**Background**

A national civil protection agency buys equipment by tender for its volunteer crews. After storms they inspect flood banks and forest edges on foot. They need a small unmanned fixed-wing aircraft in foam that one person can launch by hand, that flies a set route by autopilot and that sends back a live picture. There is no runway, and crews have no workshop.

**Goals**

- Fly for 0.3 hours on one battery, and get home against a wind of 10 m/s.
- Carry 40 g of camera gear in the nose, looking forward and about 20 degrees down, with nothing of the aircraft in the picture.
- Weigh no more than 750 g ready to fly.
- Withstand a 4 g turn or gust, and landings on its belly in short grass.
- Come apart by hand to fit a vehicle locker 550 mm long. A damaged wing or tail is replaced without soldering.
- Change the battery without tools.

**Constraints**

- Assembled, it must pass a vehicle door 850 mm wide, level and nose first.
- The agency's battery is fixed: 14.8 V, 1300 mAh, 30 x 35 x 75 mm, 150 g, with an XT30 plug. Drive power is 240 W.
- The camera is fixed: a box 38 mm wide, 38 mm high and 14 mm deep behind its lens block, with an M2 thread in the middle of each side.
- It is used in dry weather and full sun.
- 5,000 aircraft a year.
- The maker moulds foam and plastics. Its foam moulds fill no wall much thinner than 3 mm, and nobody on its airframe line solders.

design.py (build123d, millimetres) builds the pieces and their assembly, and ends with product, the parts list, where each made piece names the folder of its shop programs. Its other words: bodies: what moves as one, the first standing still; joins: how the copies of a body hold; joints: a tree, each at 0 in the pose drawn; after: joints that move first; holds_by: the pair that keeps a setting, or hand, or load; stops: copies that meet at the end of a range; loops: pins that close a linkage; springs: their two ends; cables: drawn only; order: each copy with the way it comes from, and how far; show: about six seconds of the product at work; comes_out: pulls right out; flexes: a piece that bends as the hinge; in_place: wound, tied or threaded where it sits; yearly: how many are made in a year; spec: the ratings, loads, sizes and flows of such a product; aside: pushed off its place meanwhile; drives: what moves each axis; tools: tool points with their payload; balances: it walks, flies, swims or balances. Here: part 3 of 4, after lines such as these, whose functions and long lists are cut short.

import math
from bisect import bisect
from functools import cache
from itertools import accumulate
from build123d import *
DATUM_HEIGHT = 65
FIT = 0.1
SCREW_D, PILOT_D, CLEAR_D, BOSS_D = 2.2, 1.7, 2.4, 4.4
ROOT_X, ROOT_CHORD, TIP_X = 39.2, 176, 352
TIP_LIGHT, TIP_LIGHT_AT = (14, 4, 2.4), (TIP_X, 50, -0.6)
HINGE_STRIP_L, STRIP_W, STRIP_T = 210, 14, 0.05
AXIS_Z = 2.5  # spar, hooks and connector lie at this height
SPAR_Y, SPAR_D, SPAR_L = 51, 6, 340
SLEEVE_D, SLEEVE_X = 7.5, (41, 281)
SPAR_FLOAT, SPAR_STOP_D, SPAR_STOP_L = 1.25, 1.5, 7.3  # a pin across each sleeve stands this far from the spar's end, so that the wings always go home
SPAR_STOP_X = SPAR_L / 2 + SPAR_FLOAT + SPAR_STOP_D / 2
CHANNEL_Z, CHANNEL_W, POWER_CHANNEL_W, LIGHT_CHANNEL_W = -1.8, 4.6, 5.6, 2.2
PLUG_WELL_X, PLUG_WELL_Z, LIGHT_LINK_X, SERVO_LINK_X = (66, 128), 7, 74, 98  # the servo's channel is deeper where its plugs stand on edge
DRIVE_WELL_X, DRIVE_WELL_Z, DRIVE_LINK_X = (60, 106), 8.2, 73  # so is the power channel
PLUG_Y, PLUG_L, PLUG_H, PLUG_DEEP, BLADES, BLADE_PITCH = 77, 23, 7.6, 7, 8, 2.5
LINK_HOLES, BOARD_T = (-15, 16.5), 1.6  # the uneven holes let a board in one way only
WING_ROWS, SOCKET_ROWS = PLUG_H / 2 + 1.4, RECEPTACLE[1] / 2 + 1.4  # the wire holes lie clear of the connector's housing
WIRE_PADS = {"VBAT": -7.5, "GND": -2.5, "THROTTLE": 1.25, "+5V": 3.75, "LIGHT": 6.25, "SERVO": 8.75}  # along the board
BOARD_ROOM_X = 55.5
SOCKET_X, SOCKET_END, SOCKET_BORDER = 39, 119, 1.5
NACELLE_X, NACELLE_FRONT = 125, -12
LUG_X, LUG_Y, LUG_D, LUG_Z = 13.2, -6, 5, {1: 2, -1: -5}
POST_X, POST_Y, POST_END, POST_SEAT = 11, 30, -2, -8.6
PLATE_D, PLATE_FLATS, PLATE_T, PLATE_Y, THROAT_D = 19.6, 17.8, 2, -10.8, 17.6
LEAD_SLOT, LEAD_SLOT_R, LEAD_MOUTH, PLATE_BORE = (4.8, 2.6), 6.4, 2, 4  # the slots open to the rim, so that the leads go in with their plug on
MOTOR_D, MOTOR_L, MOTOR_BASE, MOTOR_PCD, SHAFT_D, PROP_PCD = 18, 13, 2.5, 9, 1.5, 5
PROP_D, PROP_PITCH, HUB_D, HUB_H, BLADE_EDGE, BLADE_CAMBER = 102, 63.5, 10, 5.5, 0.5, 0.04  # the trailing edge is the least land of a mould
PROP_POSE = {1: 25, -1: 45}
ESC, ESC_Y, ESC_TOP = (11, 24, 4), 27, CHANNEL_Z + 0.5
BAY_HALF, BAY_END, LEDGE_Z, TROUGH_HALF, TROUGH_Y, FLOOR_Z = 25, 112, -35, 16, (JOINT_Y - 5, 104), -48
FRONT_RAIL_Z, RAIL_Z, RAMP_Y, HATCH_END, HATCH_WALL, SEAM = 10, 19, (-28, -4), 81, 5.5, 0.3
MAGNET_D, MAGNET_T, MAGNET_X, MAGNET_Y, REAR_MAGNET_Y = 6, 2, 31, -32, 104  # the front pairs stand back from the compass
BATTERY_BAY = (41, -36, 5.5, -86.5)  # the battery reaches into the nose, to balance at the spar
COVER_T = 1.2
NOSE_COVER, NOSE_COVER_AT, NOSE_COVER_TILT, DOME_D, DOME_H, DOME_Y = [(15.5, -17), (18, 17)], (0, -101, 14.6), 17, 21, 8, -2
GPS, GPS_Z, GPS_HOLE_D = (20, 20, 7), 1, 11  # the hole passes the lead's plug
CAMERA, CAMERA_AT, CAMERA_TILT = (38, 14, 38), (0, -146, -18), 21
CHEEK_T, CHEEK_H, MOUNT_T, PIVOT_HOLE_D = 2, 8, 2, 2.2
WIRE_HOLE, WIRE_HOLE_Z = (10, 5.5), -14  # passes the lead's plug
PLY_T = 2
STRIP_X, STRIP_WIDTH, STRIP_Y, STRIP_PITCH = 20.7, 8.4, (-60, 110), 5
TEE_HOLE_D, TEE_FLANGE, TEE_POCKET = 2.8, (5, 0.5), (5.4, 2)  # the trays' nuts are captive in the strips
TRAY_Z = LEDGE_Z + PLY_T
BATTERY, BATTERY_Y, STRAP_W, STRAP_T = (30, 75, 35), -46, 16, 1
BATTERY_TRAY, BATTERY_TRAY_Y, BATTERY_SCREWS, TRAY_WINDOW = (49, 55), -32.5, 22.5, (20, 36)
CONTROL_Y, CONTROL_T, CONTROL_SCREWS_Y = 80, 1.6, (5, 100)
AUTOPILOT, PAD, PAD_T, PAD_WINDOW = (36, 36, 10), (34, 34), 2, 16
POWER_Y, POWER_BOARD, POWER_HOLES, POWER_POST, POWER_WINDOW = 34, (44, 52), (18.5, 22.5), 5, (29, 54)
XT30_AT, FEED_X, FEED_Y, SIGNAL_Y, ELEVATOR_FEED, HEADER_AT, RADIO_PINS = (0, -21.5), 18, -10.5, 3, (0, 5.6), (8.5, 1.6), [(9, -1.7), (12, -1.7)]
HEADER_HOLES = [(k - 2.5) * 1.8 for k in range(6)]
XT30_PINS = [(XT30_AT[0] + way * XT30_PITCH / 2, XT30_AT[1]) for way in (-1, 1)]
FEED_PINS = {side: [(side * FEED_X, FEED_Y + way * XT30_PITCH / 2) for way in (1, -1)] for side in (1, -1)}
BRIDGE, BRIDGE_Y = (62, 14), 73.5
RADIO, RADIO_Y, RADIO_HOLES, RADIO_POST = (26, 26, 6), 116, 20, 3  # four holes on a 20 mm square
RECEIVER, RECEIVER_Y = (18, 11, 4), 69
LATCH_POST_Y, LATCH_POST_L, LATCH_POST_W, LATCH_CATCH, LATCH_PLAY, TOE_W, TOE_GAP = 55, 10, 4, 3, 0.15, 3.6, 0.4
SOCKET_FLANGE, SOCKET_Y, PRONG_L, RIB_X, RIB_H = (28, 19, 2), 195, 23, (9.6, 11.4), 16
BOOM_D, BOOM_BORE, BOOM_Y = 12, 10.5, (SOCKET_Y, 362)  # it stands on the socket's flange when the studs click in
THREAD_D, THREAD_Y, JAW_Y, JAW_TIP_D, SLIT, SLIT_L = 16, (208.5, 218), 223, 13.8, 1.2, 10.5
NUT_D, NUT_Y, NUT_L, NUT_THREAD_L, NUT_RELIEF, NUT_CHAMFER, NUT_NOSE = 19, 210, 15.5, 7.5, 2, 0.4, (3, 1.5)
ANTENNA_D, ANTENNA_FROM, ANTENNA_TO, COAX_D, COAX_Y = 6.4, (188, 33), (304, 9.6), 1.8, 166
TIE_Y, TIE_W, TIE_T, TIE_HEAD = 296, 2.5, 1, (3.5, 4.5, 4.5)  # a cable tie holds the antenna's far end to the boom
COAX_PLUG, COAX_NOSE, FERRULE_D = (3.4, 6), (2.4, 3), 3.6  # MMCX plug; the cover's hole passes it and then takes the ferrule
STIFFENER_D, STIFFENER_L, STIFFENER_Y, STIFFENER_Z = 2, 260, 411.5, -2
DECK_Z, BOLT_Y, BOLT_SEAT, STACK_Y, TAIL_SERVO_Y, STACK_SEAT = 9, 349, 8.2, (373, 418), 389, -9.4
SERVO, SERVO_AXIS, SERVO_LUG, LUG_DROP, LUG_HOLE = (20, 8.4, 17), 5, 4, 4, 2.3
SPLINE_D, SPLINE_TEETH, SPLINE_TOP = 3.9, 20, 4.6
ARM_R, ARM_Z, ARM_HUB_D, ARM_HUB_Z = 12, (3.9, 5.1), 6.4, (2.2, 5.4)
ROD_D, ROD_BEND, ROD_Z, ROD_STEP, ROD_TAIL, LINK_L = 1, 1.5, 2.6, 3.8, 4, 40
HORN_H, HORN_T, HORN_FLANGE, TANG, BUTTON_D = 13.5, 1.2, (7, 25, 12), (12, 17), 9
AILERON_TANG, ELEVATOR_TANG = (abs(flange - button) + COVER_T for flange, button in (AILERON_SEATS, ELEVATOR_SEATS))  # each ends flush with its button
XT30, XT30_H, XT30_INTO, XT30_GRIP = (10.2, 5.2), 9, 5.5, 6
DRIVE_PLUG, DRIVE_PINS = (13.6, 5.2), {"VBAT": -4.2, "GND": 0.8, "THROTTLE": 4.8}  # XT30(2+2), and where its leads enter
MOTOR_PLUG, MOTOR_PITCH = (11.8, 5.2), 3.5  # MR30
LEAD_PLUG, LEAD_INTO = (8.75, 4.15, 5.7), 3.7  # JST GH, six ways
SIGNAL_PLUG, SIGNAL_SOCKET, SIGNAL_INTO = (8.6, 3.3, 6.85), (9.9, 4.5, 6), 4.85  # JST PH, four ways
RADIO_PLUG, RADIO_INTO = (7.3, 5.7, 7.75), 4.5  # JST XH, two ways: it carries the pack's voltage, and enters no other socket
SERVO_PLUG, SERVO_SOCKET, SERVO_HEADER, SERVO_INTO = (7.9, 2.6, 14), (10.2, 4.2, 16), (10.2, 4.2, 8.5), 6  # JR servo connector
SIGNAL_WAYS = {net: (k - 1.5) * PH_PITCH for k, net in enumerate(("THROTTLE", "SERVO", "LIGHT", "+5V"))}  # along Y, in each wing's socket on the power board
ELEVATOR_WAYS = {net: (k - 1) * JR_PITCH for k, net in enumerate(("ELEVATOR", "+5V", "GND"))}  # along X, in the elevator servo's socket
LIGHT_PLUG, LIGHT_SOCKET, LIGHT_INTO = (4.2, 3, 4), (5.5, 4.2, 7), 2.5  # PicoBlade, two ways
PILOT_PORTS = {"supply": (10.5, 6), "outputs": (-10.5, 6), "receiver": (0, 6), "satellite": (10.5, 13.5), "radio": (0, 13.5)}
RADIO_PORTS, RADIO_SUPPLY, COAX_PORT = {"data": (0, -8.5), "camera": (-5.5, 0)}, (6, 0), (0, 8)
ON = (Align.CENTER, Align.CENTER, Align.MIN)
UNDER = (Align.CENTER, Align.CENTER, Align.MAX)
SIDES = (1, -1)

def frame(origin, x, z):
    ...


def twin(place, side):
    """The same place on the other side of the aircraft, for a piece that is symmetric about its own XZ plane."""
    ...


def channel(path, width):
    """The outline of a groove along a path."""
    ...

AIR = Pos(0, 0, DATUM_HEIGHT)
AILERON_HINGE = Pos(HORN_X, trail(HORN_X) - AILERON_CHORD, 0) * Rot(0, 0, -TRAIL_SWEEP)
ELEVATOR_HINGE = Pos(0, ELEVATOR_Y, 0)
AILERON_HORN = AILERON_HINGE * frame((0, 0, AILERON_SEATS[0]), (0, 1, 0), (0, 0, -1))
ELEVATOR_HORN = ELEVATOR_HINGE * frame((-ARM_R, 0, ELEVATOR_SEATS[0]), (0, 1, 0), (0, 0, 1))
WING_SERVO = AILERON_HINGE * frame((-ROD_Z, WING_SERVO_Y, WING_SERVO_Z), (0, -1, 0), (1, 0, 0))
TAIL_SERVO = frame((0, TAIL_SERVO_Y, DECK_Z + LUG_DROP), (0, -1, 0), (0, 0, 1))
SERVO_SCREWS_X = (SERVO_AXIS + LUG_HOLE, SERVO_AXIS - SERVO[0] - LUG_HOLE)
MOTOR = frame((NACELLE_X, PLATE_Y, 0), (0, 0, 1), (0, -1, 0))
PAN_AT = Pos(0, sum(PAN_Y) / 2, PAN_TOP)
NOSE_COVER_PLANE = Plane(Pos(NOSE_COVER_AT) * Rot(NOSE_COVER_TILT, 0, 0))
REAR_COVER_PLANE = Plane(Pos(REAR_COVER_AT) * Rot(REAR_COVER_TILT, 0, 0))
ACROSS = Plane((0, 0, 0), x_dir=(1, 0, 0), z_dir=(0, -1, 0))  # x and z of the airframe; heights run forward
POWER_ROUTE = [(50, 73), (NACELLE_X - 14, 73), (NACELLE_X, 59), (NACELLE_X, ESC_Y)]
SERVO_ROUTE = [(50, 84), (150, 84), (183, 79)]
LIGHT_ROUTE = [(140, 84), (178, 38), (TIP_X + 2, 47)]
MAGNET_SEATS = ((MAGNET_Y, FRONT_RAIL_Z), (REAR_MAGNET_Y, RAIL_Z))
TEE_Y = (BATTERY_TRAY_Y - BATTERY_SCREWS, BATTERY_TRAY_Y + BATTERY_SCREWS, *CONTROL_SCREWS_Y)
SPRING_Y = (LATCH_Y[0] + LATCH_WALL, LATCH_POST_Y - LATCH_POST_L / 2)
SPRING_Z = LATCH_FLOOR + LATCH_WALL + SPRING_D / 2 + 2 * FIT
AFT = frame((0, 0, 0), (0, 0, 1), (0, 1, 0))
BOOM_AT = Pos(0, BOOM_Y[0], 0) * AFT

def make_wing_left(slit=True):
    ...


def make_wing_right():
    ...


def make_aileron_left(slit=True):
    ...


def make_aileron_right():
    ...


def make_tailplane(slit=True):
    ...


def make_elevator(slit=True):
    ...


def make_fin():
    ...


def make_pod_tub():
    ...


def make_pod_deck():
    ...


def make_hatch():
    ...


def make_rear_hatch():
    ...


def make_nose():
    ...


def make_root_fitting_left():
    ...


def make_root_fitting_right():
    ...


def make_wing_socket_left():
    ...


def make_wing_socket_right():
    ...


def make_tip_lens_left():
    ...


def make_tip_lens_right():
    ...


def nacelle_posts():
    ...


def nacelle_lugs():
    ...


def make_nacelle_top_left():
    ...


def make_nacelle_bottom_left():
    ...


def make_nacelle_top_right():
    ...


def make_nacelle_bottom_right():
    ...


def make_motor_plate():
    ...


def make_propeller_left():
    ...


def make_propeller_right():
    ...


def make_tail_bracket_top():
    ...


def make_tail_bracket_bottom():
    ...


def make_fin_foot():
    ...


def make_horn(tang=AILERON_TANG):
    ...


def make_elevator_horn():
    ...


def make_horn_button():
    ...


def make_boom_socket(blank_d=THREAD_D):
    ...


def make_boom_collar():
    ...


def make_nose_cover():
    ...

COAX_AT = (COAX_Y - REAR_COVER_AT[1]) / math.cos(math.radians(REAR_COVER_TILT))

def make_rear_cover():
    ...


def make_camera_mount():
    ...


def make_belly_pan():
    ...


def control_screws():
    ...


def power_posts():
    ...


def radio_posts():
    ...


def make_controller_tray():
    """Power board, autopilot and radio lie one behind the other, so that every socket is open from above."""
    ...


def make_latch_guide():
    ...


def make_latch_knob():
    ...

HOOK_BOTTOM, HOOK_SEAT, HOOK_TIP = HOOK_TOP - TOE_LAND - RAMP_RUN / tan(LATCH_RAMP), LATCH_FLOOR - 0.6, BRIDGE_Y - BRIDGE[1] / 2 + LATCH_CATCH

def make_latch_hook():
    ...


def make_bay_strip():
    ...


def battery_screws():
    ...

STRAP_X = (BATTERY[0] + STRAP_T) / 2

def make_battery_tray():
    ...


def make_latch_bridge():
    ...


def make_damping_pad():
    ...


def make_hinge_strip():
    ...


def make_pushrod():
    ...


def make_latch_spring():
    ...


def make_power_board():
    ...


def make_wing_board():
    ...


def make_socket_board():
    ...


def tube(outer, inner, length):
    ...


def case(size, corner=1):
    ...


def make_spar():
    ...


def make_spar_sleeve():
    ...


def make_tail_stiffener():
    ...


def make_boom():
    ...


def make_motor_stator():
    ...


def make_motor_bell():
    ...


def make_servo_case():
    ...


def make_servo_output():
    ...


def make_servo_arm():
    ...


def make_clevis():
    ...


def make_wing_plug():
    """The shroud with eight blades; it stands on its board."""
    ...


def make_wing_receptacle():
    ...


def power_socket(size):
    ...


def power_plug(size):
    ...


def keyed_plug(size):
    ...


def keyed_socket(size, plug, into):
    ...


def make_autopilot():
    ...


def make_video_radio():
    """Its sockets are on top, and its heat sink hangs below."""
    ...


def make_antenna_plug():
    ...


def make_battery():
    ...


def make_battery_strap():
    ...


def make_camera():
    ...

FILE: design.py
def make_antenna():
    start, end = (Vector(0, *p) for p in (ANTENNA_FROM, ANTENNA_TO))
    foot, way = REAR_COVER_PLANE.from_local_coords((0, COAX_AT, -4)), (end - start).normalized()
    with BuildPart() as antenna:
        with BuildLine() as coax:
            FilletPolyline(foot, foot + REAR_COVER_PLANE.z_dir * ((start - foot).cross(way).length / REAR_COVER_PLANE.z_dir.cross(way).length), start + way, radius=6)
        with BuildSketch(Plane(foot, z_dir=REAR_COVER_PLANE.z_dir)):
            Circle(COAX_D / 2)
        sweep(path=coax.line)
        with BuildSketch(Plane(foot, z_dir=REAR_COVER_PLANE.z_dir).offset(3)):
            Circle(FERRULE_D / 2)
        extrude(amount=4)
        with BuildSketch(Plane(start, z_dir=way)):
            Circle(ANTENNA_D / 2)
        extrude(amount=(end - start).length)
    return antenna.part


def make_antenna_tie():
    """Tied in a figure of eight, whose crossing keeps the antenna off the boom; the antenna slides out of its loop when the tail is drawn."""
    start, end = (Vector(0, *p) for p in (ANTENNA_FROM, ANTENNA_TO))
    boom, antenna = ACROSS.offset(-TIE_Y), Plane(start + (end - start) * ((TIE_Y - start.Y) / (end.Y - start.Y)), z_dir=end - start)
    with BuildPart() as tie:
        with Locations((0, TIE_Y, -BOOM_D / 2 - TIE_T / 2)):
            Box(*TIE_HEAD[::-1], align=UNDER)
        for more, wide, mode in ((TIE_T, TIE_W, Mode.ADD), (0, 2 * TIE_W, Mode.SUBTRACT)):
            for plane, d in ((boom, BOOM_D), (antenna, ANTENNA_D)):
                with BuildSketch(plane):
                    Circle(d / 2 + more)
                extrude(amount=wide / 2, both=True, mode=mode)
        with Locations((0, TIE_Y, BOOM_D / 2 + TIE_T / 2)):
            Box(2 * TIE_T, TIE_W - TIE_T, TIE_T, align=ON)
    return tie.part


def screw(d, length, head_d, head_h, point, socket=False):
    with BuildPart() as part:
        with BuildSketch(Plane.XZ):
            crown = 0.15 if socket else 0.2 * head_d
            Polygon((0, -length), (point[0] / 2, -length), (d / 2, point[1] - length), (d / 2, 0), (head_d / 2, 0),
                    (head_d / 2, head_h * (0.9 if socket else 0.5)), (head_d / 2 - crown, head_h), (0, head_h), align=None)
        revolve(axis=Axis.Z)
        with BuildSketch(Plane.XY.offset(head_h)):
            if socket:
                RegularPolygon(0.375 * d, 6, major_radius=False)
            else:
                Rectangle(d, d / 4)
                Rectangle(d / 4, d)
        extrude(amount=-0.55 * head_h, mode=Mode.SUBTRACT)
    return part.part


def tapping_screw(length):
    return screw(SCREW_D, length, 4.2, 1.8, (0.4, 1.76))


def cap_screw(length):
    return screw(2, length, 3.8, 2, (1.5, 0.24), socket=True)


def pan_screw(d, length):
    return screw(d, length, 2 * d, 0.8 * d, (0.75 * d, 0.12 * d))


def make_tee_nut():
    """Its knurl bites into the plywood."""
    with BuildPart() as nut:
        Cylinder(TEE_HOLE_D / 2 + 0.03, PLY_T - 2 * FIT, align=ON)
        Cylinder(TEE_FLANGE[0] / 2, TEE_FLANGE[1], align=UNDER)
        Cylinder(1, 2 * PLY_T, mode=Mode.SUBTRACT)
    return nut.part


def make_lock_nut():
    with BuildPart() as nut:
        with BuildSketch():
            RegularPolygon(2, 6, major_radius=False, rotation=30)
        extrude(amount=1.6)
        Cylinder(1.8, 2.2, align=ON)
        Cylinder(1, 2.2, align=ON, mode=Mode.SUBTRACT)
    return nut.part


# Places in the assembly; lists run left, right, tail

def both(place):
    return [AIR * twin(place, side) for side in SIDES]


def link_places(servo, horn):
    """Pushrod and clevis between a servo arm and a horn."""
    pivot, eye = (servo * Rot(0, 0, 90 if servo is WING_SERVO else -90) * Pos(ARM_R, 0, ROD_Z)).position, (horn * Pos(0, 0, HORN_H)).position
    return frame(pivot, eye - pivot, Plane(servo).z_dir), frame(eye, pivot - eye, Plane(horn).y_dir)


FLIP = Rot(180, 0, 0)
SERVOS = [*both(WING_SERVO), AIR * TAIL_SERVO]
ARMS = [*both(WING_SERVO * Rot(0, 0, 90)), AIR * TAIL_SERVO * Rot(0, 0, -90)]
HORNS = [*both(AILERON_HORN), AIR * ELEVATOR_HORN]
TANGS = [AILERON_TANG, AILERON_TANG, ELEVATOR_TANG]
RODS, CLEVISES = ([*both(wing), AIR * tail] for wing, tail in zip(link_places(WING_SERVO, AILERON_HORN), link_places(TAIL_SERVO, ELEVATOR_HORN)))
HINGES = [*both(AILERON_HINGE), AIR * ELEVATOR_HINGE]
MOTORS = both(MOTOR)
ROTORS = [motor * Rot(0, 0, -PROP_POSE[side]) for motor, side in zip(MOTORS, SIDES)]
WING_BOARDS = both(frame((ROOT_X + PLUG_DEEP + BOARD_T, PLUG_Y, AXIS_Z), (0, 1, 0), (-1, 0, 0)))
POD_BOARDS = both(frame((SOCKET_X - PLUG_DEEP - BOARD_T, PLUG_Y, AXIS_Z), (0, 1, 0), (1, 0, 0)))
BATTERY_TRAY_AT = AIR * Pos(0, BATTERY_TRAY_Y, TRAY_Z)
CONTROL_AT = AIR * Pos(0, 0, TRAY_Z)
TRAY_SCREWS = [BATTERY_TRAY_AT * Pos(x, y, PLY_T) for x, y in battery_screws()] + [CONTROL_AT * Pos(x, y, CONTROL_T) for x, y in control_screws()]
AUTOPILOT_AT = CONTROL_AT * Pos(0, CONTROL_Y, CONTROL_T + PAD_T)
POWER_AT = CONTROL_AT * Pos(0, POWER_Y, CONTROL_T + POWER_POST)
RADIO_AT = CONTROL_AT * Pos(0, RADIO_Y, CONTROL_T + RADIO_POST)
LEAD_PLUGS = [*(AUTOPILOT_AT * Pos(*at, AUTOPILOT[2] - LEAD_INTO) for at in PILOT_PORTS.values()), *(RADIO_AT * Pos(*at, RADIO[2] - LEAD_INTO) for at in RADIO_PORTS.values())]
FEEDS = [POWER_AT * Pos(side * FEED_X, FEED_Y, BOARD_T + XT30_GRIP) * Rot(0, 0, -90) * FLIP for side in SIDES]
SIGNALS = [POWER_AT * Pos(side * FEED_X, SIGNAL_Y, BOARD_T) * Rot(0, 0, 90) for side in SIDES]
ELEVATOR_LINK = POWER_AT * Pos(*ELEVATOR_FEED, BOARD_T)

SERVO_LINKS, LIGHT_LINKS = (both(frame((x, SERVO_ROUTE[0][1], PLUG_WELL_Z - size[0] / 2), (0, 0, 1), (1, 0, 0)))
                            for x, size in ((SERVO_LINK_X, SERVO_SOCKET), (LIGHT_LINK_X, LIGHT_SOCKET)))
SERVO_PLUGS = [*(link * Pos(0, 0, SERVO_SOCKET[2] - SERVO_INTO) for link in SERVO_LINKS), ELEVATOR_LINK * Pos(0, 0, SERVO_HEADER[2] - SERVO_INTO)]
RADIO_LINK = RADIO_AT * Pos(*RADIO_SUPPLY, RADIO[2] - RADIO_INTO)
DRIVE_Z, MOTOR_LINK_Z = DRIVE_WELL_Z - DRIVE_PLUG[0] / 2, ESC_TOP - MOTOR_PLUG[1] / 2
DRIVE_LINKS = both(frame((DRIVE_LINK_X + XT30_GRIP, POWER_ROUTE[0][1], DRIVE_Z), (0, 0, 1), (-1, 0, 0)))
MOTOR_LINKS = both(frame((NACELLE_X, ESC_Y - ESC[1] / 2, MOTOR_LINK_Z), (1, 0, 0), (0, -1, 0)))
SPANWISE = frame((0, 0, 0), (0, 1, 0), (1, 0, 0))

if __name__ == "__main__":
    stator, bell, motor_plate, wing_board, socket_board = make_motor_stator(), make_motor_bell(), make_motor_plate(), make_wing_board(), make_socket_board()
    servo_case, servo_output, servo_arm = make_servo_case(), make_servo_output(), make_servo_arm()
    horn, button, pushrod, clevis, hinge_strip = make_horn(), make_horn_button(), make_pushrod(), make_clevis(), make_hinge_strip()
    sleeve, bay_strip, magnet, lead_plug = make_spar_sleeve(), make_bay_strip(), tube(MAGNET_D, 0, MAGNET_T), keyed_plug(LEAD_PLUG)
    spar_stop = tube(SPAR_STOP_D, 0, SPAR_STOP_L)
    plug, receptacle, esc, light = make_wing_plug(), make_wing_receptacle(), case(ESC), case(TIP_LIGHT, 0.5)
    feed_socket, feed_plug, drive_socket, drive_plug = power_plug(XT30), power_socket(XT30), power_plug(DRIVE_PLUG), power_socket(DRIVE_PLUG)
    motor_socket, motor_plug = power_socket(MOTOR_PLUG), power_plug(MOTOR_PLUG)
    signal_socket, signal_plug = keyed_socket(SIGNAL_SOCKET, SIGNAL_PLUG, SIGNAL_INTO), keyed_plug(SIGNAL_PLUG)
    servo_socket, servo_plug = keyed_socket(SERVO_SOCKET, SERVO_PLUG, SERVO_INTO), keyed_plug(SERVO_PLUG)
    light_socket, light_plug = keyed_socket(LIGHT_SOCKET, LIGHT_PLUG, LIGHT_INTO), keyed_plug(LIGHT_PLUG)
    short_screw, mid_screw, long_screw, stack_screw = (tapping_screw(length) for length in (5.5, 6.5, 13, 25))
    motor_screw, prop_screw, nut = cap_screw(4), cap_screw(8), make_lock_nut()
    camera_screw, arm_screw, tray_screw, tee_nut = pan_screw(2, 6), pan_screw(1.6, 4), pan_screw(2, 5), make_tee_nut()
    assembly = Compound(children=[
        AIR * make_pod_tub(),  # Pod tub-1
        AIR * make_pod_deck(),  # Pod deck-1
        AIR * make_nose(),  # Nose-1
        AIR * make_hatch(),  # Hatch-1
        AIR * make_rear_hatch(),  # Rear hatch-1
        AIR * PAN_AT * make_belly_pan(),  # Belly pan-1
        AIR * Location(NOSE_COVER_PLANE) * make_nose_cover(),  # Nose cover-1
        AIR * Location(REAR_COVER_PLANE) * make_rear_cover(),  # Rear cover-1
        AIR * make_antenna(),  # Antenna-1
        AIR * make_antenna_tie(),  # Antenna tie-1
        AIR * make_camera_mount(),  # Camera mount-1
        AIR * Pos(CAMERA_AT) * Rot(CAMERA_TILT, 0, 0) * make_camera(),  # Camera-1
        *[place * camera_screw for place in both(Pos(CAMERA[0] / 2 + CHEEK_T, *CAMERA_AT[1:]) * SPANWISE)],  # Camera screw
        AIR * Pos(0, NOSE_COVER_AT[1], GPS_Z) * case(GPS),  # Satellite receiver-1
        AIR * make_latch_guide(),  # Latch guide-1
        AIR * make_latch_knob(),  # Latch knob-1
        AIR * make_latch_hook(),  # Latch hook-1
        AIR * Pos(0, SPRING_Y[0], SPRING_Z) * AFT * make_latch_spring(),  # Latch spring-1
        AIR * Pos(0, BRIDGE_Y, RAIL_Z - PLY_T) * make_latch_bridge(),  # Latch bridge-1
        *[place * magnet for below in (MAGNET_T, 0) for y, z in MAGNET_SEATS for place in both(Pos(MAGNET_X, y, z - below))],  # Magnet
        *[AIR * Pos(side * STRIP_X, sum(STRIP_Y) / 2, LEDGE_Z) * bay_strip for side in SIDES],  # Bay strip
        BATTERY_TRAY_AT * make_battery_tray(),  # Battery tray-1
        AIR * Pos(0, BATTERY_Y, TRAY_Z + PLY_T) * make_battery(),  # Battery-1
        BATTERY_TRAY_AT * make_battery_strap(),  # Battery strap-1
        *[place * tray_screw for place in TRAY_SCREWS],  # Tray screw
        *[AIR * Pos(side * STRIP_X, y, LEDGE_Z) * tee_nut for side in SIDES for y in TEE_Y],  # Tray nut
        CONTROL_AT * make_controller_tray(),  # Controller tray-1
        CONTROL_AT * Pos(0, CONTROL_Y, CONTROL_T) * make_damping_pad(),  # Damping pad-1
        AUTOPILOT_AT * make_autopilot(),  # Autopilot-1
        *[place * lead_plug for place in LEAD_PLUGS],  # Lead plug
        POWER_AT * make_power_board(),  # Power board-1
        POWER_AT * Pos(*XT30_AT, BOARD_T) * power_socket(XT30),  # Battery socket-1
        POWER_AT * Pos(*XT30_AT, BOARD_T + XT30_H) * power_plug(XT30),  # Battery plug-1
        *[place * feed_socket for place in FEEDS],  # Feed socket
        *[place * Pos(0, 0, -XT30_H) * feed_plug for place in FEEDS],  # Feed plug
        *[place * signal_socket for place in SIGNALS],  # Signal socket
        *[place * Pos(0, 0, SIGNAL_SOCKET[2] - SIGNAL_INTO) * signal_plug for place in SIGNALS],  # Signal plug
        ELEVATOR_LINK * keyed_socket(SERVO_HEADER, SERVO_PLUG, SERVO_INTO),  # Servo header-1
        *[place * servo_socket for place in SERVO_LINKS],  # Servo socket
        *[place * servo_plug for place in SERVO_PLUGS],  # Servo plug
        *[place * light_socket for place in LIGHT_LINKS],  # Light socket
        *[place * Pos(0, 0, LIGHT_SOCKET[2] - LIGHT_INTO) * light_plug for place in LIGHT_LINKS],  # Light plug
        RADIO_AT * make_video_radio(),  # Video radio-1
        *[RADIO_AT * Pos(x, y, RADIO[2]) * long_screw for x, y in radio_posts()[1:3]],  # Radio screw
        RADIO_LINK * keyed_plug(RADIO_PLUG),  # Radio plug-1
        RADIO_AT * Pos(*COAX_PORT, RADIO[2]) * make_antenna_plug(),  # Antenna plug-1
        AUTOPILOT_AT * Pos(0, RECEIVER_Y - CONTROL_Y, AUTOPILOT[2]) * case(RECEIVER),  # Control receiver-1
        AIR * make_wing_socket_left(),  # Wing socket left-1
        AIR * make_wing_socket_right(),  # Wing socket right-1
        AIR * Pos(-SPAR_L / 2, SPAR_Y, AXIS_Z) * SPANWISE * make_spar(),  # Spar-1
        AIR * make_wing_left(),  # Wing left-1
        AIR * make_wing_right(),  # Wing right-1
        AIR * make_aileron_left(),  # Aileron left-1
        AIR * make_aileron_right(),  # Aileron right-1
        AIR * make_root_fitting_left(),  # Root fitting left-1
        AIR * make_root_fitting_right(),  # Root fitting right-1
        AIR * make_tip_lens_left(),  # Tip lens left-1
        AIR * make_tip_lens_right(),  # Tip lens right-1
        *[place * light for place in both(Pos(TIP_LIGHT_AT) * SPANWISE)],  # Tip light
        *[place * sleeve for place in both(Pos(SLEEVE_X[0], SPAR_Y, AXIS_Z) * SPANWISE)],  # Spar sleeve
        *[place * spar_stop for place in both(Pos(SPAR_STOP_X, SPAR_Y - SPAR_STOP_L / 2, AXIS_Z) * AFT)],  # Spar stop
        *[place * wing_board for place in WING_BOARDS],  # Wing board
        *[place * socket_board for place in POD_BOARDS],  # Socket board
        *[place * Pos(0, 0, BOARD_T) * plug for place in WING_BOARDS],  # Wing plug
        *[place * Pos(0, 0, BOARD_T) * receptacle for place in POD_BOARDS],  # Wing receptacle
        *[place * Pos(x, 0, 0) * FLIP * mid_screw for place in WING_BOARDS + POD_BOARDS for x in LINK_HOLES],  # Board screw
        *[POWER_AT * Pos(x, y, BOARD_T) * mid_screw for x, y in power_posts()],  # Board screw
        *[place * esc for place in both(Pos(NACELLE_X, ESC_Y, ESC_TOP - ESC[2]))],  # Speed controller
        *[place * drive_socket for place in DRIVE_LINKS],  # Drive socket
        *[place * Pos(0, 0, -XT30_H) * drive_plug for place in DRIVE_LINKS],  # Drive plug
        *[place * motor_socket for place in MOTOR_LINKS],  # Motor socket
        *[place * Pos(0, 0, XT30_H) * motor_plug for place in MOTOR_LINKS],  # Motor plug
        AIR * make_nacelle_top_left(),  # Nacelle top left-1
        AIR * make_nacelle_top_right(),  # Nacelle top right-1
        AIR * make_nacelle_bottom_left(),  # Nacelle bottom left-1
        AIR * make_nacelle_bottom_right(),  # Nacelle bottom right-1
        *[AIR * Pos(side * x, y, LUG_Z[1]) * mid_screw for side in SIDES for x, y in nacelle_lugs()],  # Lug screw
        *[AIR * Pos(side * x, y, POST_SEAT) * FLIP * long_screw for side in SIDES for x, y in nacelle_posts()],  # Saddle screw
        *[place * motor_plate for place in MOTORS],  # Motor plate
        *[place * stator for place in MOTORS],  # Motor stator
        *[place * bell for place in ROTORS],  # Motor bell
        *[place * Rot(0, 0, 45 + 90 * k) * Pos(MOTOR_PCD / 2, 0, -PLATE_T) * FLIP * motor_screw for place in MOTORS for k in range(4)],  # Motor screw
        ROTORS[0] * Pos(0, 0, MOTOR_L) * make_propeller_left(),  # Propeller left-1
        ROTORS[1] * Pos(0, 0, MOTOR_L) * make_propeller_right(),  # Propeller right-1
        *[place * Pos(0, way * PROP_PCD / 2, MOTOR_L + HUB_H) * prop_screw for place in ROTORS for way in SIDES],  # Propeller screw
        AIR * make_boom_socket(),  # Boom socket-1
        AIR * Pos(0, NUT_Y, 0) * AFT * make_boom_collar(),  # Boom collar-1
        AIR * BOOM_AT * make_boom(),  # Boom-1
        AIR * make_tail_bracket_top(),  # Tail bracket top-1
        AIR * make_tail_bracket_bottom(),  # Tail bracket bottom-1
        AIR * Pos(0, BOLT_Y, BOLT_SEAT) * pan_screw(2, 20),  # Boom bolt-1
        AIR * Pos(0, BOLT_Y, -BOLT_SEAT) * FLIP * nut,  # Boom nut-1
        AIR * make_tailplane(),  # Tailplane-1
        AIR * make_elevator(),  # Elevator-1
        AIR * Pos(-STIFFENER_L / 2, STIFFENER_Y, STIFFENER_Z) * SPANWISE * make_tail_stiffener(),  # Tail stiffener-1
        AIR * make_fin_foot(),  # Fin foot-1
        AIR * make_fin(),  # Fin-1
        *[AIR * Pos(0, y, STACK_SEAT) * FLIP * stack_screw for y in STACK_Y],  # Tail screw
        *[SERVOS[2] * Pos(x, 0, 1 - LUG_DROP) * short_screw for x in SERVO_SCREWS_X],  # Servo screw
        AIR * Pos(0, LATCH_POST_Y, HOOK_SEAT) * FLIP * mid_screw,  # Latch screw-1
        *[place * servo_case for place in SERVOS],  # Servo case
        *[place * servo_output for place in ARMS],  # Servo output
        *[place * servo_arm for place in ARMS],  # Servo arm
        *[place * Pos(0, 0, ARM_HUB_Z[1]) * arm_screw for place in ARMS],  # Arm screw
        *[place * pushrod for place in RODS],  # Pushrod
        *[place * clevis for place in CLEVISES],  # Clevis
        *[place * horn for place in HORNS[:2]],  # Horn
        HORNS[2] * make_elevator_horn(),  # Elevator horn-1
        *[place * Pos(sum(TANG) / 2, 0, COVER_T - tang) * FLIP * button for place, tang in zip(HORNS, TANGS)],  # Horn button
        *[place * Pos(0, 0, -STRIP_T / 2) * hinge_strip for place in HINGES],  # Hinge strip
    ])


def made(name, material, finish, **more):
    return {name: {"folder": name.lower().replace(" ", "_"), "material": material, "finish": finish, **more}}


def handed(name, material, finish):
    return {**made(name + " left", material, finish), **made(name + " right", material, finish)}


def bought(name, sold_as, finish, material, grams, **more):
    return {name: {"bought": sold_as, "finish": finish, "material": material, "grams": grams, **more}}


def tapped(d, pitch, start, end):
    return {"male": False, "d": d, "pitch": pitch, "from": list(start), "to": list(end)}


def copies(name, *numbers):
    return [f"{name}-{n}" for n in numbers]


def point(place, x=0, y=0, z=0):
    return list((place * Pos(x, y, z)).position)


def put(names, way, travel):
    return {"put": [names] if isinstance(names, str) else names, "from": list(way), "travel": travel}


def first(*names):
    return {"put": list(names)}


def cable(d, colour, points, side=1):
    """A lead through points of the airframe; each is (x, y, z) or (x, y, z, its direction there)."""
    spots = [Vector(side * p[0], p[1], p[2] + DATUM_HEIGHT) for p in points]
    legs = [Vector(), *((b - a).normalized() for a, b in zip(spots, spots[1:])), Vector()]
    ways = [Vector(side * p[3][0], *p[3][1:]) if len(p) > 3 else before + after for p, before, after in zip(points, legs, legs[1:])]
    return {"d": d, "finish": colour + " rubber", "through": [["airframe", list(spot), list(way.normalized())] for spot, way in zip(spots, ways)]}


def rounded(path, z, reach=3.5):
    """Points of a lead just before and after each corner of a channel."""
    corners = [Vector(x, y, z) for x, y in path]
    return [(*(b + way * (reach * step)), tuple(way)) for a, b, c in zip(corners, corners[1:], corners[2:])
            for way, step in (((b - a).normalized(), -1), ((c - b).normalized(), 1))]


def ribbon(d, colours, points, across, side=1, pads=None, ends=None):
    """Cores side by side; across is the way in which they lie next to each other. With pads, each core starts at its own; with ends, it runs on through its own points."""
    shifts = [Vector(across).normalized() * (1.1 * d * (k - (len(colours) - 1) / 2)) for k in range(len(colours))]
    starts = [[pad] for pad in pads] if pads else [[]] * len(colours)
    return [cable(d, colour, start + [(*(Vector(p[:3]) + shift), *p[3:]) for p in points] + end, side)
            for colour, shift, start, end in zip(colours, shifts, starts, ends or [[]] * len(colours))]


def wire_pad(net, row=-1, pod=False):
    """A wire hole of the wing's or the pod's connector board, in its lower or upper row."""
    x, rows, way = (POD_PADS, SOCKET_ROWS, IN) if pod else (WING_PADS, WING_ROWS, OUT)
    return (x, PLUG_Y + WIRE_PADS[net], AXIS_Z + row * rows, way)


PAIR, SERVO_CORES = ("red", "black"), ("brown", "red", "orange")
SIGNAL_CORES = {"THROTTLE": "white", "+5V": "red", "LIGHT": "blue", "SERVO": "orange"}
SATELLITE_CORES = ("red", "blue", "white", "yellow", "green", "black")  # JST GH, six ways: 5 V, the receiver's TX and RX, the compass's SCL and SDA, ground
SUPPLY_CORES, OUTPUT_CORES = ("yellow", "blue", "black", "black", "red", "red"), ("yellow", "white", "orange", "blue", "orange", "white")
UP, DOWN, FORE, BACK, OUT = (0, 0, 1), (0, 0, -1), (0, -1, 0), (0, 1, 0), (1, 0, 0)
FOAM, BLACK, WHITE, SMOKE = "#56534f rubber", "#26262a plastic", "white plastic", "#77757a plastic"
HANDS = ("left", "right")
SURFACES = ("left aileron", "right aileron", "elevator")
PANELS, PANEL_HORNS = ("Aileron left-1", "Aileron right-1", "Elevator-1"), ("Horn-1", "Horn-2", "Elevator horn-1")
SERVO_THROW = 28
# A motor takes 120 W in bursts (28,000 rpm standing, 0.028 N m, 3.7 N of thrust) and 20 W in cruise (17,500 rpm), and its propeller's wash cools it
MOTOR_NAME, SERVO_NAME = "brushless outrunner motor 1404, 2800 rpm/V, 14.8 V 120 W", "digital micro servo 5 g, 5 V, 0.1 N m"
CONNECTOR_NAME = "blade connector, 8 ways at 2.5 mm, 7 A a blade"
BOARD_TOP = TRAY_Z + CONTROL_T + POWER_POST + BOARD_T
WING_PADS, POD_PADS = ROOT_X + PLUG_DEEP + BOARD_T, SOCKET_X - PLUG_DEEP - BOARD_T
POWER_LEAD_D, IN = 1.8, (-1, 0, 0)  # 20 AWG silicone wire


def plug_top(place, length):
    """Where a lead enters an upright plug, in the airframe's coordinates."""
    return tuple((AIR.inverse() * place * Pos(0, 0, length)).position)


def drop(top, radius, way=BACK):
    """The last points of a lead that comes along level and turns down into a plug."""
    return [(*(Vector(top) + Vector(0, 0, radius) - Vector(way) * radius), way), (*top, DOWN)]


def wing_cables(side):
    esc_end, mouth, z = ESC_Y + ESC[1] / 2, BOARD_ROOM_X + 1, CHANNEL_Z - 1.1
    leads = []  # dabs of glue keep them in their channels
    # Root to the drive socket, its plug to the speed controller, and the motor's plug to the motor
    y, plug_end = POWER_ROUTE[0][1], DRIVE_LINK_X + XT30_GRIP + XT30_H
    for d, colour, across, net in ((POWER_LEAD_D, "red", -1.45, "VBAT"), (POWER_LEAD_D, "black", 0.45, "GND"), (0.9, "white", 1.9, "THROTTLE")):
        path, level = channel(POWER_ROUTE, -2 * across)[:len(POWER_ROUTE)], DRIVE_Z + DRIVE_PINS[net]
        lane, end = path[0][1], (path[-1][0], esc_end)
        leads.append(cable(d, colour, [wire_pad(net), (mouth, lane, z, OUT), (DRIVE_WELL_X[0], lane, z, OUT), (DRIVE_LINK_X, (y + lane) / 2, level, OUT)], side))
        leads.append(cable(d, colour, [(plug_end, (y + lane) / 2, level, OUT), (DRIVE_WELL_X[1] - 1, lane, z, OUT), *rounded([*path[:-1], end], z, 2.4), (*end, z, FORE)], side))
    phases = [(NACELLE_X, y, -LEAD_SLOT_R, FORE) for y in (PLATE_Y + PLATE_T, PLATE_Y - MOTOR_BASE - 1.5)]
    leads += ribbon(1.45, ["black"] * 3, phases, OUT, side,
                    [(NACELLE_X + k * MOTOR_PITCH, esc_end - ESC[1] - XT30_H - XT30_GRIP, MOTOR_LINK_Z, FORE) for k in (-1, 0, 1)])
    # Root to the servo's socket, and its plug to the servo
    (_, y), bend, end = SERVO_ROUTE
    level, plug_end = PLUG_WELL_Z - SERVO_SOCKET[0] / 2, SERVO_LINK_X + SERVO_SOCKET[2] - SERVO_INTO + SERVO_PLUG[2]
    tail = [(mouth, y + 0.9, z, OUT), (SERVO_LINK_X - 10, y + 0.9, z, OUT), (SERVO_LINK_X, y + 0.9, level, OUT)]
    leads += ribbon(0.8, SERVO_CORES, tail, BACK, side, [wire_pad("GND", 1), wire_pad("+5V"), wire_pad("SERVO")])
    servo = [(plug_end, y + 0.3, level, OUT), (PLUG_WELL_X[1], y + 0.9, z, OUT), (bend[0] - 4, y + 0.9, z, OUT), (end[0] - 3.8, end[1] + 1, z)]
    leads += ribbon(0.8, SERVO_CORES, servo, BACK, side)
    # Root to the tip light's socket, and its plug to the light
    fork, knee, tip = LIGHT_ROUTE
    level, plug_end = PLUG_WELL_Z - LIGHT_SOCKET[0] / 2, LIGHT_LINK_X + LIGHT_SOCKET[2] - LIGHT_INTO + LIGHT_PLUG[2]
    for colour, way, pad in (("red", -1, wire_pad("+5V", 1)), ("black", 1, wire_pad("LIGHT"))):
        route = [(SERVO_LINK_X - 2, y - 1.3), (fork[0] + 1.1, y - 1.3), knee, tip]
        low, run = z + way * 0.4, (Vector(*tip) - Vector(*knee)).normalized()
        fan = [(*(Vector(*tip, low) - run * 10), tuple(run)), (TIP_X, tip[1] + way * 0.7, z + 0.5, OUT)]
        leads.append(cable(0.7, colour, [pad, (mouth, y - 1.3, low, OUT), (PLUG_WELL_X[0], y - 1.3, low, OUT), (LIGHT_LINK_X, y - 1, level + way * 0.6, OUT)], side))
        leads.append(cable(0.7, colour, [(plug_end, y - 1, level + way * 0.6, OUT), (*route[0], low - 1.2, OUT), (SERVO_LINK_X + SERVO_SOCKET[2] + 2, y - 1.3, low - 1.2, OUT),
                                         *rounded(route, low, 2), *fan], side))
    # Wing socket to its two plugs on the power board
    for (x, y), colour, net, lane in zip(FEED_PINS[1], PAIR, ("VBAT", "GND"), (1, -1)):
        start = wire_pad(net, -1, pod=True)
        leads.append(cable(POWER_LEAD_D, colour, [start, (x + 1.5 * lane, start[1] - 10, -3.5, FORE), (x + 1.5 * lane, SPAR_Y - 6, -3.5, FORE),
                                                 *drop((x, POWER_Y + y, BOARD_TOP + XT30_GRIP + XT30_H), 7.5 - 1.2 * lane, FORE)], side))
    x, y, top = plug_top(SIGNALS[0], SIGNAL_SOCKET[2] - SIGNAL_INTO + SIGNAL_PLUG[2])
    leads += ribbon(0.9, SIGNAL_CORES.values(), [(x + 2, PLUG_Y - 4, -7, FORE), (x, SPAR_Y, -9, FORE)], OUT, side,
                    [wire_pad(net, 1, pod=True) for net in SIGNAL_CORES], [drop((x, y + way, top), 5.5 - way / 2, FORE) for way in map(SIGNAL_WAYS.get, SIGNAL_CORES)])
    return leads


def pod_cables():
    battery_end, battery_top, battery_y = BATTERY_Y + BATTERY[1] / 2, BOARD_TOP + XT30_H + XT30_GRIP, POWER_Y + XT30_AT[1]
    supply, outputs, receiver, satellite, serial, data, camera = (plug_top(place, LEAD_PLUG[2]) for place in LEAD_PLUGS)
    radio = plug_top(RADIO_LINK, RADIO_PLUG[2])
    elevator, coax = plug_top(SERVO_PLUGS[2], SERVO_PLUG[2]), plug_top(RADIO_AT * Pos(*COAX_PORT), RADIO[2] + COAX_PLUG[1])
    lane, feed = STRAP_X + 2.8, [(x, POWER_Y + y, BOARD_TOP, UP) for x, y in RADIO_PINS]
    return [
        *(cable(2.2, colour, [(x, battery_end, -2, BACK), *drop((x, battery_y, battery_top), 8)]) for (x, _), colour in zip(XT30_PINS, PAIR)),
        *(core for side, colours in zip(SIDES, (SUPPLY_CORES, OUTPUT_CORES)) for core in ribbon(
            0.8, colours, [(supply[0], POWER_Y + HEADER_AT[1] + 9, BOARD_TOP + 10, BACK), *drop((supply[0], *supply[1:]), 4)],
            OUT, side, [(HEADER_AT[0] + x, POWER_Y + HEADER_AT[1], BOARD_TOP, UP) for x in HEADER_HOLES])),
        *ribbon(0.7, SATELLITE_CORES, [(0, NOSE_COVER_AT[1], GPS_Z, DOWN), (0, NOSE_COVER_AT[1], -7, DOWN), (12, -95, -19), ((BATTERY[0] + BATTERY_BAY[0]) / 4, -84, -20, BACK),
                                       (lane, -50, -20, BACK), (lane, -10, -20, BACK), (11.5, 22, -9, BACK), (11.5, 60, -9, BACK), *drop(satellite, 8)], OUT),
        *ribbon(0.8, (*PAIR, "yellow"), [(0, CAMERA_AT[1] + CAMERA[1] / 2 - 1, WIRE_HOLE_Z, BACK), (0, -120, WIRE_HOLE_Z, BACK), (-lane, -86, -18, BACK), (-lane, -10, -18, BACK),
                                         (-11.5, 22, -9, BACK), (-11.5, 92, -9, BACK), *drop(camera, 10)], OUT),
        *ribbon(0.8, (*PAIR, "white"), [(0, RECEIVER_Y + RECEIVER[1] / 2, receiver[2], BACK), *drop(receiver, 4)], OUT),
        # The radio has a data pair from the autopilot, and a supply pair from the power board on a plug of its own
        *ribbon(0.8, ("blue", "white"), [(*serial, UP), *drop(data, 7)], OUT),
        *ribbon(1, PAIR[::-1], [(7.2, feed[0][1] + 9, -11, BACK), (5.5, 89, -10, BACK), *drop(radio, 7)], OUT, pads=feed),
        cable(COAX_D, "black", [(*coax, UP), (0, coax[1] + 9, -6, BACK), (0, COAX_Y - 10, -2), (*REAR_COVER_PLANE.from_local_coords((0, COAX_AT, -4)), tuple(REAR_COVER_PLANE.z_dir))]),
        # The elevator lead lies in a loose bight in the tail cone, so that the boom can be drawn before its plug is pulled
        *ribbon(0.7, SERVO_CORES[::-1], [(0, elevator[1] + 6, -4, BACK), (-4, 96, -3, BACK), (-8, 112, 6, BACK), (-9, 138, -21, BACK), (-7, 155, -8), (-2, 168, -1, BACK),
                                         (2, SOCKET_Y, -1, BACK), (3, BOLT_Y, -1.5, BACK), (2.6, BOOM_Y[1] - 3, -2.2), (3.7, STACK_Y[0] - 2, -5.4, BACK),
                                         (3, TAIL_SERVO_Y - 2, DECK_Z + LUG_DROP - SERVO[2] - 0.35, BACK)], OUT,
                pads=[(elevator[0] + x, *elevator[1:], UP) for x in ELEVATOR_WAYS.values()]),
    ]


def linkage_steps(n):
    """The loose arm is threaded over the Z-bend and the clevis slid on; only then does the arm go on its spline. The clevis snaps over the horn, and is glued at neutral."""
    way = Plane(ARMS[n - 1]).z_dir
    return [{"group": f"linkage {n}", "steps": [first(f"Pushrod-{n}"), {"put": [f"Servo arm-{n}"], "along": f"Pushrod-{n}"}, put(f"Clevis-{n}", Plane(RODS[n - 1]).x_dir, 10)]},
            put(f"@linkage {n}", way, 8), put(f"Arm screw-{n}", way, 8)]


def servo_group(n):
    return {"group": f"servo {n}", "steps": [first(f"Servo case-{n}", f"Servo output-{n}"), *linkage_steps(n)]}


def link_steps(kind, n):
    """An in-line plug is pushed into its socket, and the pair is laid in the wing's channel."""
    return [{"group": f"{kind.lower()} link {n}", "steps": [first(f"{kind} socket-{n}"), put(f"{kind} plug-{n}", (SIDES[n - 1], 0, 0), 10)]}, put(f"@{kind.lower()} link {n}", DOWN, 20)]


def surface_group(n):
    way = Plane(HORNS[n - 1]).z_dir
    return {"group": f"surface {n}", "steps": [first(PANELS[n - 1]), put(PANEL_HORNS[n - 1], way, 15), put(f"Horn button-{n}", -way, 10)]}


def socket_steps(n):
    hand, inward = HANDS[n - 1], (-SIDES[n - 1], 0, 0)
    return [{"group": f"{hand} socket", "steps": [first(f"Wing socket {hand}-1"), put(f"Wing receptacle-{n}", inward, 20), put(f"Socket board-{n}", inward, 10),
            put(copies("Board screw", 2 * n + 3, 2 * n + 4), inward, 12)]}, put(f"@{hand} socket", UP, 20)]


def wing_steps(n):
    hand, side = HANDS[n - 1], SIDES[n - 1]
    outward, inward, pair = (side, 0, 0), (-side, 0, 0), (2 * n - 1, 2 * n)
    return [{"group": f"{hand} wing", "steps": [
        {"group": f"{hand} sleeve", "steps": [first(f"Spar sleeve-{n}"), put(f"Spar stop-{n}", BACK, 10)]},
        first(f"Wing {hand}-1"), put(f"@{hand} sleeve", inward, 270),
        # The board comes with its plug and leads soldered on and trimmed, and every lead ends in a socket: nothing is soldered at the foam
        {"group": f"{hand} root", "steps": [first(f"Root fitting {hand}-1"), put(f"Wing plug-{n}", outward, 30),
                                            put(f"Wing board-{n}", outward, 25), put(copies("Board screw", *pair), outward, 25)]},
        put(f"@{hand} root", inward, 50), put(f"Tip light-{n}", outward, 15), put(f"Tip lens {hand}-1", outward, 15),
        put(f"Hinge strip-{n}", BACK, 60), surface_group(n), put(f"@surface {n}", BACK, 60),
        servo_group(n), put(f"@servo {n}", DOWN, 20), *link_steps("Servo", n), *link_steps("Light", n), *link_steps("Drive", n),
        {"group": f"{hand} controller", "steps": [first(f"Speed controller-{n}"), put(f"Motor socket-{n}", FORE, 5), put(f"Motor plug-{n}", FORE, 10)]},
        {"group": f"{hand} motor", "steps": [first(f"Motor stator-{n}", f"Motor bell-{n}"), put(f"Motor plate-{n}", BACK, 10),
                                             put(copies("Motor screw", *range(4 * n - 3, 4 * n + 1)), BACK, 10)]},
        # Motor and controller go in together, plugged to each other
        put(f"Nacelle top {hand}-1", UP, 25), put([f"@{hand} motor", f"@{hand} controller"], DOWN, 25), put(f"Nacelle bottom {hand}-1", DOWN, 25),
        put(copies("Lug screw", *pair), UP, 20), put(copies("Saddle screw", *pair), DOWN, 20),
        put(f"Propeller {hand}-1", FORE, 15), put(copies("Propeller screw", *pair), FORE, 15)]},
        put(f"@{hand} wing", outward, 160)]


def tray_nuts(n):
    return copies("Tray nut", *range(4 * n - 3, 4 * n + 1))

def wing_joins(n):
    hand = HANDS[n - 1]
    wing, fitting, socket = f"Wing {hand}-1", f"Root fitting {hand}-1", f"Wing socket {hand}-1"
    return [[wing, f"Spar sleeve-{n}", "glue"], [fitting, socket, "snap"], [f"Wing plug-{n}", f"Wing board-{n}", "solder"],
            [f"Wing receptacle-{n}", f"Socket board-{n}", "solder"],
            *([wing, part, "glue"] for part in (fitting, f"Tip lens {hand}-1", f"Tip light-{n}", f"Servo case-{n}", f"Speed controller-{n}", f"Hinge strip-{n}")),
            [f"Motor socket-{n}", f"Speed controller-{n}", "solder"], [fitting, f"Spar sleeve-{n}", "glue"],
            [f"Spar stop-{n}", f"Spar sleeve-{n}", "glue"], [socket, "Pod tub-1", "glue"],
            [socket, "Pod deck-1", "glue"], [f"Bay strip-{n}", "Pod tub-1", "glue"], *([f"Bay strip-{n}", nut, "press"] for nut in tray_nuts(n)),
            *([f"{kind} plug-{n}", f"{kind} socket-{n}", "press"] for kind in ("Feed", "Signal", "Servo", "Light", "Drive", "Motor")),
            *([f"{kind} socket-{n}", "Power board-1", "solder"] for kind in ("Feed", "Signal")),
            *([wing, f"{kind} socket-{n}", "glue"] for kind in ("Servo", "Light", "Drive"))]


product = {
    "name": "Twin-motor foam UAV",
    "yearly": 5000,
    "pieces": {
        **made("Pod tub", "foam", FOAM), **made("Pod deck", "foam", FOAM), **made("Nose", "foam", FOAM),
        **made("Hatch", "foam", FOAM), **made("Rear hatch", "foam", FOAM),
        **handed("Wing", "foam", FOAM), **handed("Aileron", "foam", FOAM), **made("Tailplane", "foam", FOAM),
        **made("Elevator", "foam", FOAM), **made("Fin", "foam", FOAM),
        **handed("Root fitting", "ASA", BLACK), **handed("Wing socket", "ASA", BLACK), **handed("Nacelle top", "ASA", "#3c3b40 plastic"),
        **handed("Nacelle bottom", "ASA", "#3c3b40 plastic"),
        **handed("Tip lens", "PC", "#4a484e plastic"), **handed("Propeller", "PA6", SMOKE), **made("Motor plate", "PA6-GF30", BLACK),
        **made("Tail bracket top", "ASA", BLACK), **made("Tail bracket bottom", "ASA", BLACK), **made("Fin foot", "ASA", BLACK),
        **made("Horn", "PA6", WHITE), **made("Elevator horn", "PA6", WHITE), **made("Horn button", "PA6", WHITE),
        **made("Pushrod", "stainless steel 304", "stainless steel"),
        **made("Hinge strip", "PET", "black plastic", flexible=True),
        **made("Boom socket", "PA6", BLACK, threads=[{"male": True, "d": THREAD_D, "pitch": 1, "from": [0, THREAD_Y[0], 0], "to": [0, THREAD_Y[1], 0]}]),
        **made("Boom collar", "aluminium 6061-T6", "#c0281e anodised aluminium", threads=[tapped(THREAD_D, 1, (0, 0, 0), (0, 0, NUT_THREAD_L))]),
        **made("Nose cover", "ASA", WHITE), **made("Rear cover", "ASA", BLACK), **made("Camera mount", "ASA", BLACK), **made("Belly pan", "ASA", "#17171f plastic"),
        **made("Latch guide", "ASA", BLACK), **made("Latch knob", "ASA", BLACK), **made("Latch hook", "ASA", BLACK),
        **made("Latch spring", "stainless steel 304", "stainless steel"),
        **made("Bay strip", "plywood", "birch"), **made("Battery tray", "plywood", "birch"), **made("Latch bridge", "plywood", "birch"),
        **made("Controller tray", "ASA", BLACK), **made("Damping pad", "foam", "black rubber"),
        **made("Power board", "FR4", "green plastic"), **made("Wing board", "FR4", "green plastic"), **made("Socket board", "FR4", "green plastic"),
        **bought("Motor stator", MOTOR_NAME, "copper", "copper", 4.5,
                 threads=[tapped(2, 0.4, point(Rot(0, 0, 45 + 90 * k), MOTOR_PCD / 2), point(Rot(0, 0, 45 + 90 * k), MOTOR_PCD / 2, 0, MOTOR_BASE)) for k in range(4)]),
        **bought("Motor bell", MOTOR_NAME, "black paint", "aluminium", 4.5,
                 threads=[tapped(2, 0.4, (0, y, MOTOR_L), (0, y, MOTOR_L - 2.9)) for y in (PROP_PCD / 2, -PROP_PCD / 2)]),
        **bought("Speed controller", "brushless speed controller 20 A, 7 to 17 V, with low-voltage cut-off at 12 V", BLACK, "FR4", 3),
        **bought("Servo case", SERVO_NAME, BLACK, "ABS", 4.6),
        **bought("Servo output", SERVO_NAME, "brass", "brass", 0.5, threads=[tapped(1.6, 0.35, (0, 0, SPLINE_TOP), (0, 0, 0))]),
        **bought("Servo arm", "servo arm 12 mm, with chamfered 1.1 mm holes, for a 3.9 mm spline of 20 teeth", WHITE, "PA6", 0.2),
        **bought("Clevis", "nylon snap clevis for 1 mm wire", WHITE, "PA6", 0.1, flexible=True),
        **bought("Spar", "carbon fibre tube 6 x 4 x 340", "black plastic", "carbon fibre", 8.3),
        **bought("Spar sleeve", "carbon fibre tube 7.5 x 6.1 x 240, chamfered and drilled", "black plastic", "carbon fibre", 5.6),
        **bought("Spar stop", "carbon fibre rod 1.5 x 7.3", "black plastic", "carbon fibre", 0.02),
        **bought("Boom", "carbon fibre tube 12 x 10.5 x 167, chamfered, notched and drilled", "#1c1c1e plastic", "carbon fibre", 6.9),
        **bought("Tail stiffener", "carbon fibre rod 2 x 260", "black plastic", "carbon fibre", 1.3),
        **bought("Wing plug", CONNECTOR_NAME + ", plug", BLACK, "PBT-GF30", 1.2), **bought("Wing receptacle", CONNECTOR_NAME + ", receptacle", BLACK, "PBT-GF30", 1.8),
        **bought("Battery", "lithium polymer battery 4S 14.8 V 1300 mAh 75 C", "#3a3f4a plastic", "lithium polymer", 150),
        **bought("Battery strap", "hook-and-loop strap 16 x 200", "black rubber", "fabric", 2, flexible=True),
        **bought("Battery socket", "XT30 board connector, 30 A", "yellow plastic", "PA6", 0.8),
        **bought("Battery plug", "XT30 cable connector, 30 A", "yellow plastic", "PA6", 0.9),
        **bought("Feed socket", "XT30 board connector, female, 30 A", "yellow plastic", "PA6", 0.8),
        **bought("Feed plug", "XT30 cable connector, male, 30 A", "yellow plastic", "PA6", 0.8),
        **bought("Drive socket", "XT30(2+2) cable connector, female, 15 A and two signal ways", BLACK, "PA6", 1.2),
        **bought("Drive plug", "XT30(2+2) cable connector, male, 15 A and two signal ways", BLACK, "PA6", 1.1),
        **bought("Motor socket", "MR30 board connector, 3 ways at 3.5 mm, 15 A a way", "yellow plastic", "PA6", 1),
        **bought("Motor plug", "MR30 cable connector, 3 ways at 3.5 mm, 15 A a way", "yellow plastic", "PA6", 1),
        **bought("Radio plug", "JST XH cable connector XHP-2, 2 ways at 2.5 mm, 3 A a way", WHITE, "PA6", 0.2),
        **bought("Signal socket", "JST PH board connector B4B-PH-K, 4 ways at 2 mm, 2 A a way", WHITE, "PA6", 0.2),
        **bought("Signal plug", "JST PH cable connector PHR-4, 4 ways at 2 mm, 2 A a way", WHITE, "PA6", 0.2),
        **bought("Servo header", "JR servo board connector, keyed, 3 ways at 2.54 mm, 3 A a way", BLACK, "PA6", 0.3),
        **bought("Servo socket", "JR servo cable connector, shrouded pins, 3 ways at 2.54 mm, 3 A a way", BLACK, "PA6", 0.5),
        **bought("Servo plug", "JR servo cable connector, 3 ways at 2.54 mm, 3 A a way", BLACK, "PA6", 0.3),
        **bought("Light socket", "PicoBlade cable connector 51047, 2 ways at 1.25 mm, 1 A a way", WHITE, "PA6", 0.1),
        **bought("Light plug", "PicoBlade cable connector 51021, 2 ways at 1.25 mm, 1 A a way", WHITE, "PA6", 0.05),
        **bought("Antenna plug", "MMCX cable connector, straight", "brass", "brass", 0.4),
        **bought("Autopilot", "autopilot with gyroscopes, accelerometers and barometer, 5 V 1 W", BLACK, "ABS", 16),
        **bought("Lead plug", "JST GH cable connector GHR-06V-S, 6 ways at 1.25 mm, 1 A a way", WHITE, "PA6", 0.1),
        **bought("Satellite receiver", "GNSS receiver with compass 20 x 20, 5 V 0.2 W", "#c9b79c plastic", "ceramic", 8),
        **bought("Control receiver", "radio control receiver 2.4 GHz, 5 V 0.3 W", "blue plastic", "FR4", 1.5),
        **bought("Video radio", "video and data radio 5.8 GHz with heat sink and a camera output of 5 V 0.5 A, 7 to 17 V 2 W", "aluminium", "aluminium", 12),
        **bought("Antenna", "sleeve dipole antenna on semi-rigid coax", "#1c1c1e plastic", "ABS", 5),
        **bought("Antenna tie", "nylon cable tie 2.5 x 100", "#1c1c1e plastic", "PA6", 0.25, flexible=True),
        **bought("Camera", "box camera with M12 lens, 5 V 1 W", "#1c1c1e plastic", "ABS", 24,
                 threads=[tapped(2, 0.4, (s * CAMERA[0] / 2, 0, 0), (s * (CAMERA[0] / 2 - 5), 0, 0)) for s in SIDES]),
        **bought("Tip light", "LED navigation light module 5 V 0.1 W", WHITE, "PC", 0.3),
        **bought("Tray nut", "knurled tee nut M2, to press into wood", "brass", "brass", 0.12, threads=[tapped(2, 0.4, (0, 0, PLY_T - 2 * FIT), (0, 0, -TEE_FLANGE[1]))]),
        "Tray screw": {"bought": "ISO7045 M2x5"}, "Magnet": {"bought": "MAGNET 6x2"}, "Boom bolt": {"bought": "ISO7045 M2x20"}, "Boom nut": {"bought": "ISO10511 M2"},
        "Camera screw": {"bought": "ISO7045 M2x6", "finish": "blackened steel"}, "Arm screw": {"bought": "ISO7045 M1.6x4"},
        # Motor, propeller, arm and camera screws have a dry nylon locking patch: a liquid locker would craze the plastics
        "Motor screw": {"bought": "ISO4762 M2x4", "finish": "blackened steel"}, "Propeller screw": {"bought": "ISO4762 M2x8", "finish": "blackened steel"},
        **{name: {"bought": f"TAPPING {SCREW_D}x{length}"}
           for name, length in (("Board screw", 6.5), ("Lug screw", 6.5), ("Saddle screw", 13), ("Tail screw", 25), ("Servo screw", 5.5), ("Latch screw", 6.5), ("Radio screw", 13))},
    },
    "bodies": {
        "airframe": ["Pod tub-1"],
        **{f"{hand} rotor": [f"Motor bell-{n}", f"Propeller {hand}-1", *copies("Propeller screw", 2 * n - 1, 2 * n)] for n, hand in enumerate(HANDS, 1)},
        **{name: [PANELS[n - 1], PANEL_HORNS[n - 1], f"Horn button-{n}"] for n, name in enumerate(SURFACES, 1)},
        **{f"{name} arm": [f"Servo output-{n}", f"Servo arm-{n}", f"Arm screw-{n}"] for n, name in enumerate(SURFACES, 1)},
        **{f"{name} rod": [f"Pushrod-{n}", f"Clevis-{n}"] for n, name in enumerate(SURFACES, 1)},
        "hatch": ["Hatch-1", "Latch guide-1", "Latch spring-1", "Magnet-5", "Magnet-6"],
        "latch": ["Latch knob-1", "Latch hook-1", "Latch screw-1"],
    },
    "joins": [
        *(["Pod tub-1", part, "glue"] for part in ("Pod deck-1", "Nose-1", "Belly pan-1", "Boom socket-1")),
        # The left magnets are glued in north up and the right ones south up, so that their fields cancel at the compass
        *(["Pod deck-1", part, "glue"] for part in ("Boom socket-1", "Rear cover-1", "Latch bridge-1", *copies("Magnet", 1, 2, 3, 4))),
        *(["Nose-1", part, "glue"] for part in ("Nose cover-1", "Camera mount-1", "Satellite receiver-1")),
        *(["Hatch-1", part, "glue"] for part in ("Latch guide-1", "Magnet-5", "Magnet-6")),
        *(["Rear hatch-1", part, "glue"] for part in copies("Magnet", 7, 8)), ["Magnet-3", "Magnet-7", "magnet"], ["Magnet-4", "Magnet-8", "magnet"],
        ["Antenna-1", "Rear cover-1", "glue"], ["Antenna tie-1", "Antenna-1", "tie"], ["Antenna tie-1", "Boom-1", "tie"],
        ["Damping pad-1", "Controller tray-1", "glue"], ["Autopilot-1", "Damping pad-1", "glue"], ["Control receiver-1", "Autopilot-1", "glue"],
        *(["Autopilot-1", plug, "press"] for plug in copies("Lead plug", *range(1, 6))),  # each also has a thumb latch
        *(["Video radio-1", plug, "press"] for plug in (*copies("Lead plug", 6, 7), "Radio plug-1", "Antenna plug-1")),
        ["Servo header-1", "Power board-1", "solder"], ["Servo plug-3", "Servo header-1", "press"],
        ["Battery socket-1", "Power board-1", "solder"], ["Battery plug-1", "Battery socket-1", "press"],
        ["Battery strap-1", "Battery-1", "tie"], ["Battery strap-1", "Battery tray-1", "tie"],  # a loop that shuts by hooks and loops
        *wing_joins(1), *wing_joins(2),
        ["Boom socket-1", "Boom-1", "clamp"],  # a collet: the collar's cone shuts four jaws on the boom, with no screw across a slit
        ["Boom socket-1", "Boom-1", "snap"],  # the jaws' two studs click into the boom's cross hole
        ["Tailplane-1", "Tail stiffener-1", "glue"], ["Tailplane-1", "Hinge strip-3", "glue"], ["Fin-1", "Fin foot-1", "glue"],
        *(join for n, (panel, horn) in enumerate(zip(PANELS, PANEL_HORNS), 1) for join in ([panel, horn, "glue"], [horn, f"Horn button-{n}", "glue"],
                [panel, f"Hinge strip-{n}", "glue"], [f"Pushrod-{n}", f"Clevis-{n}", "glue"])),
    ],
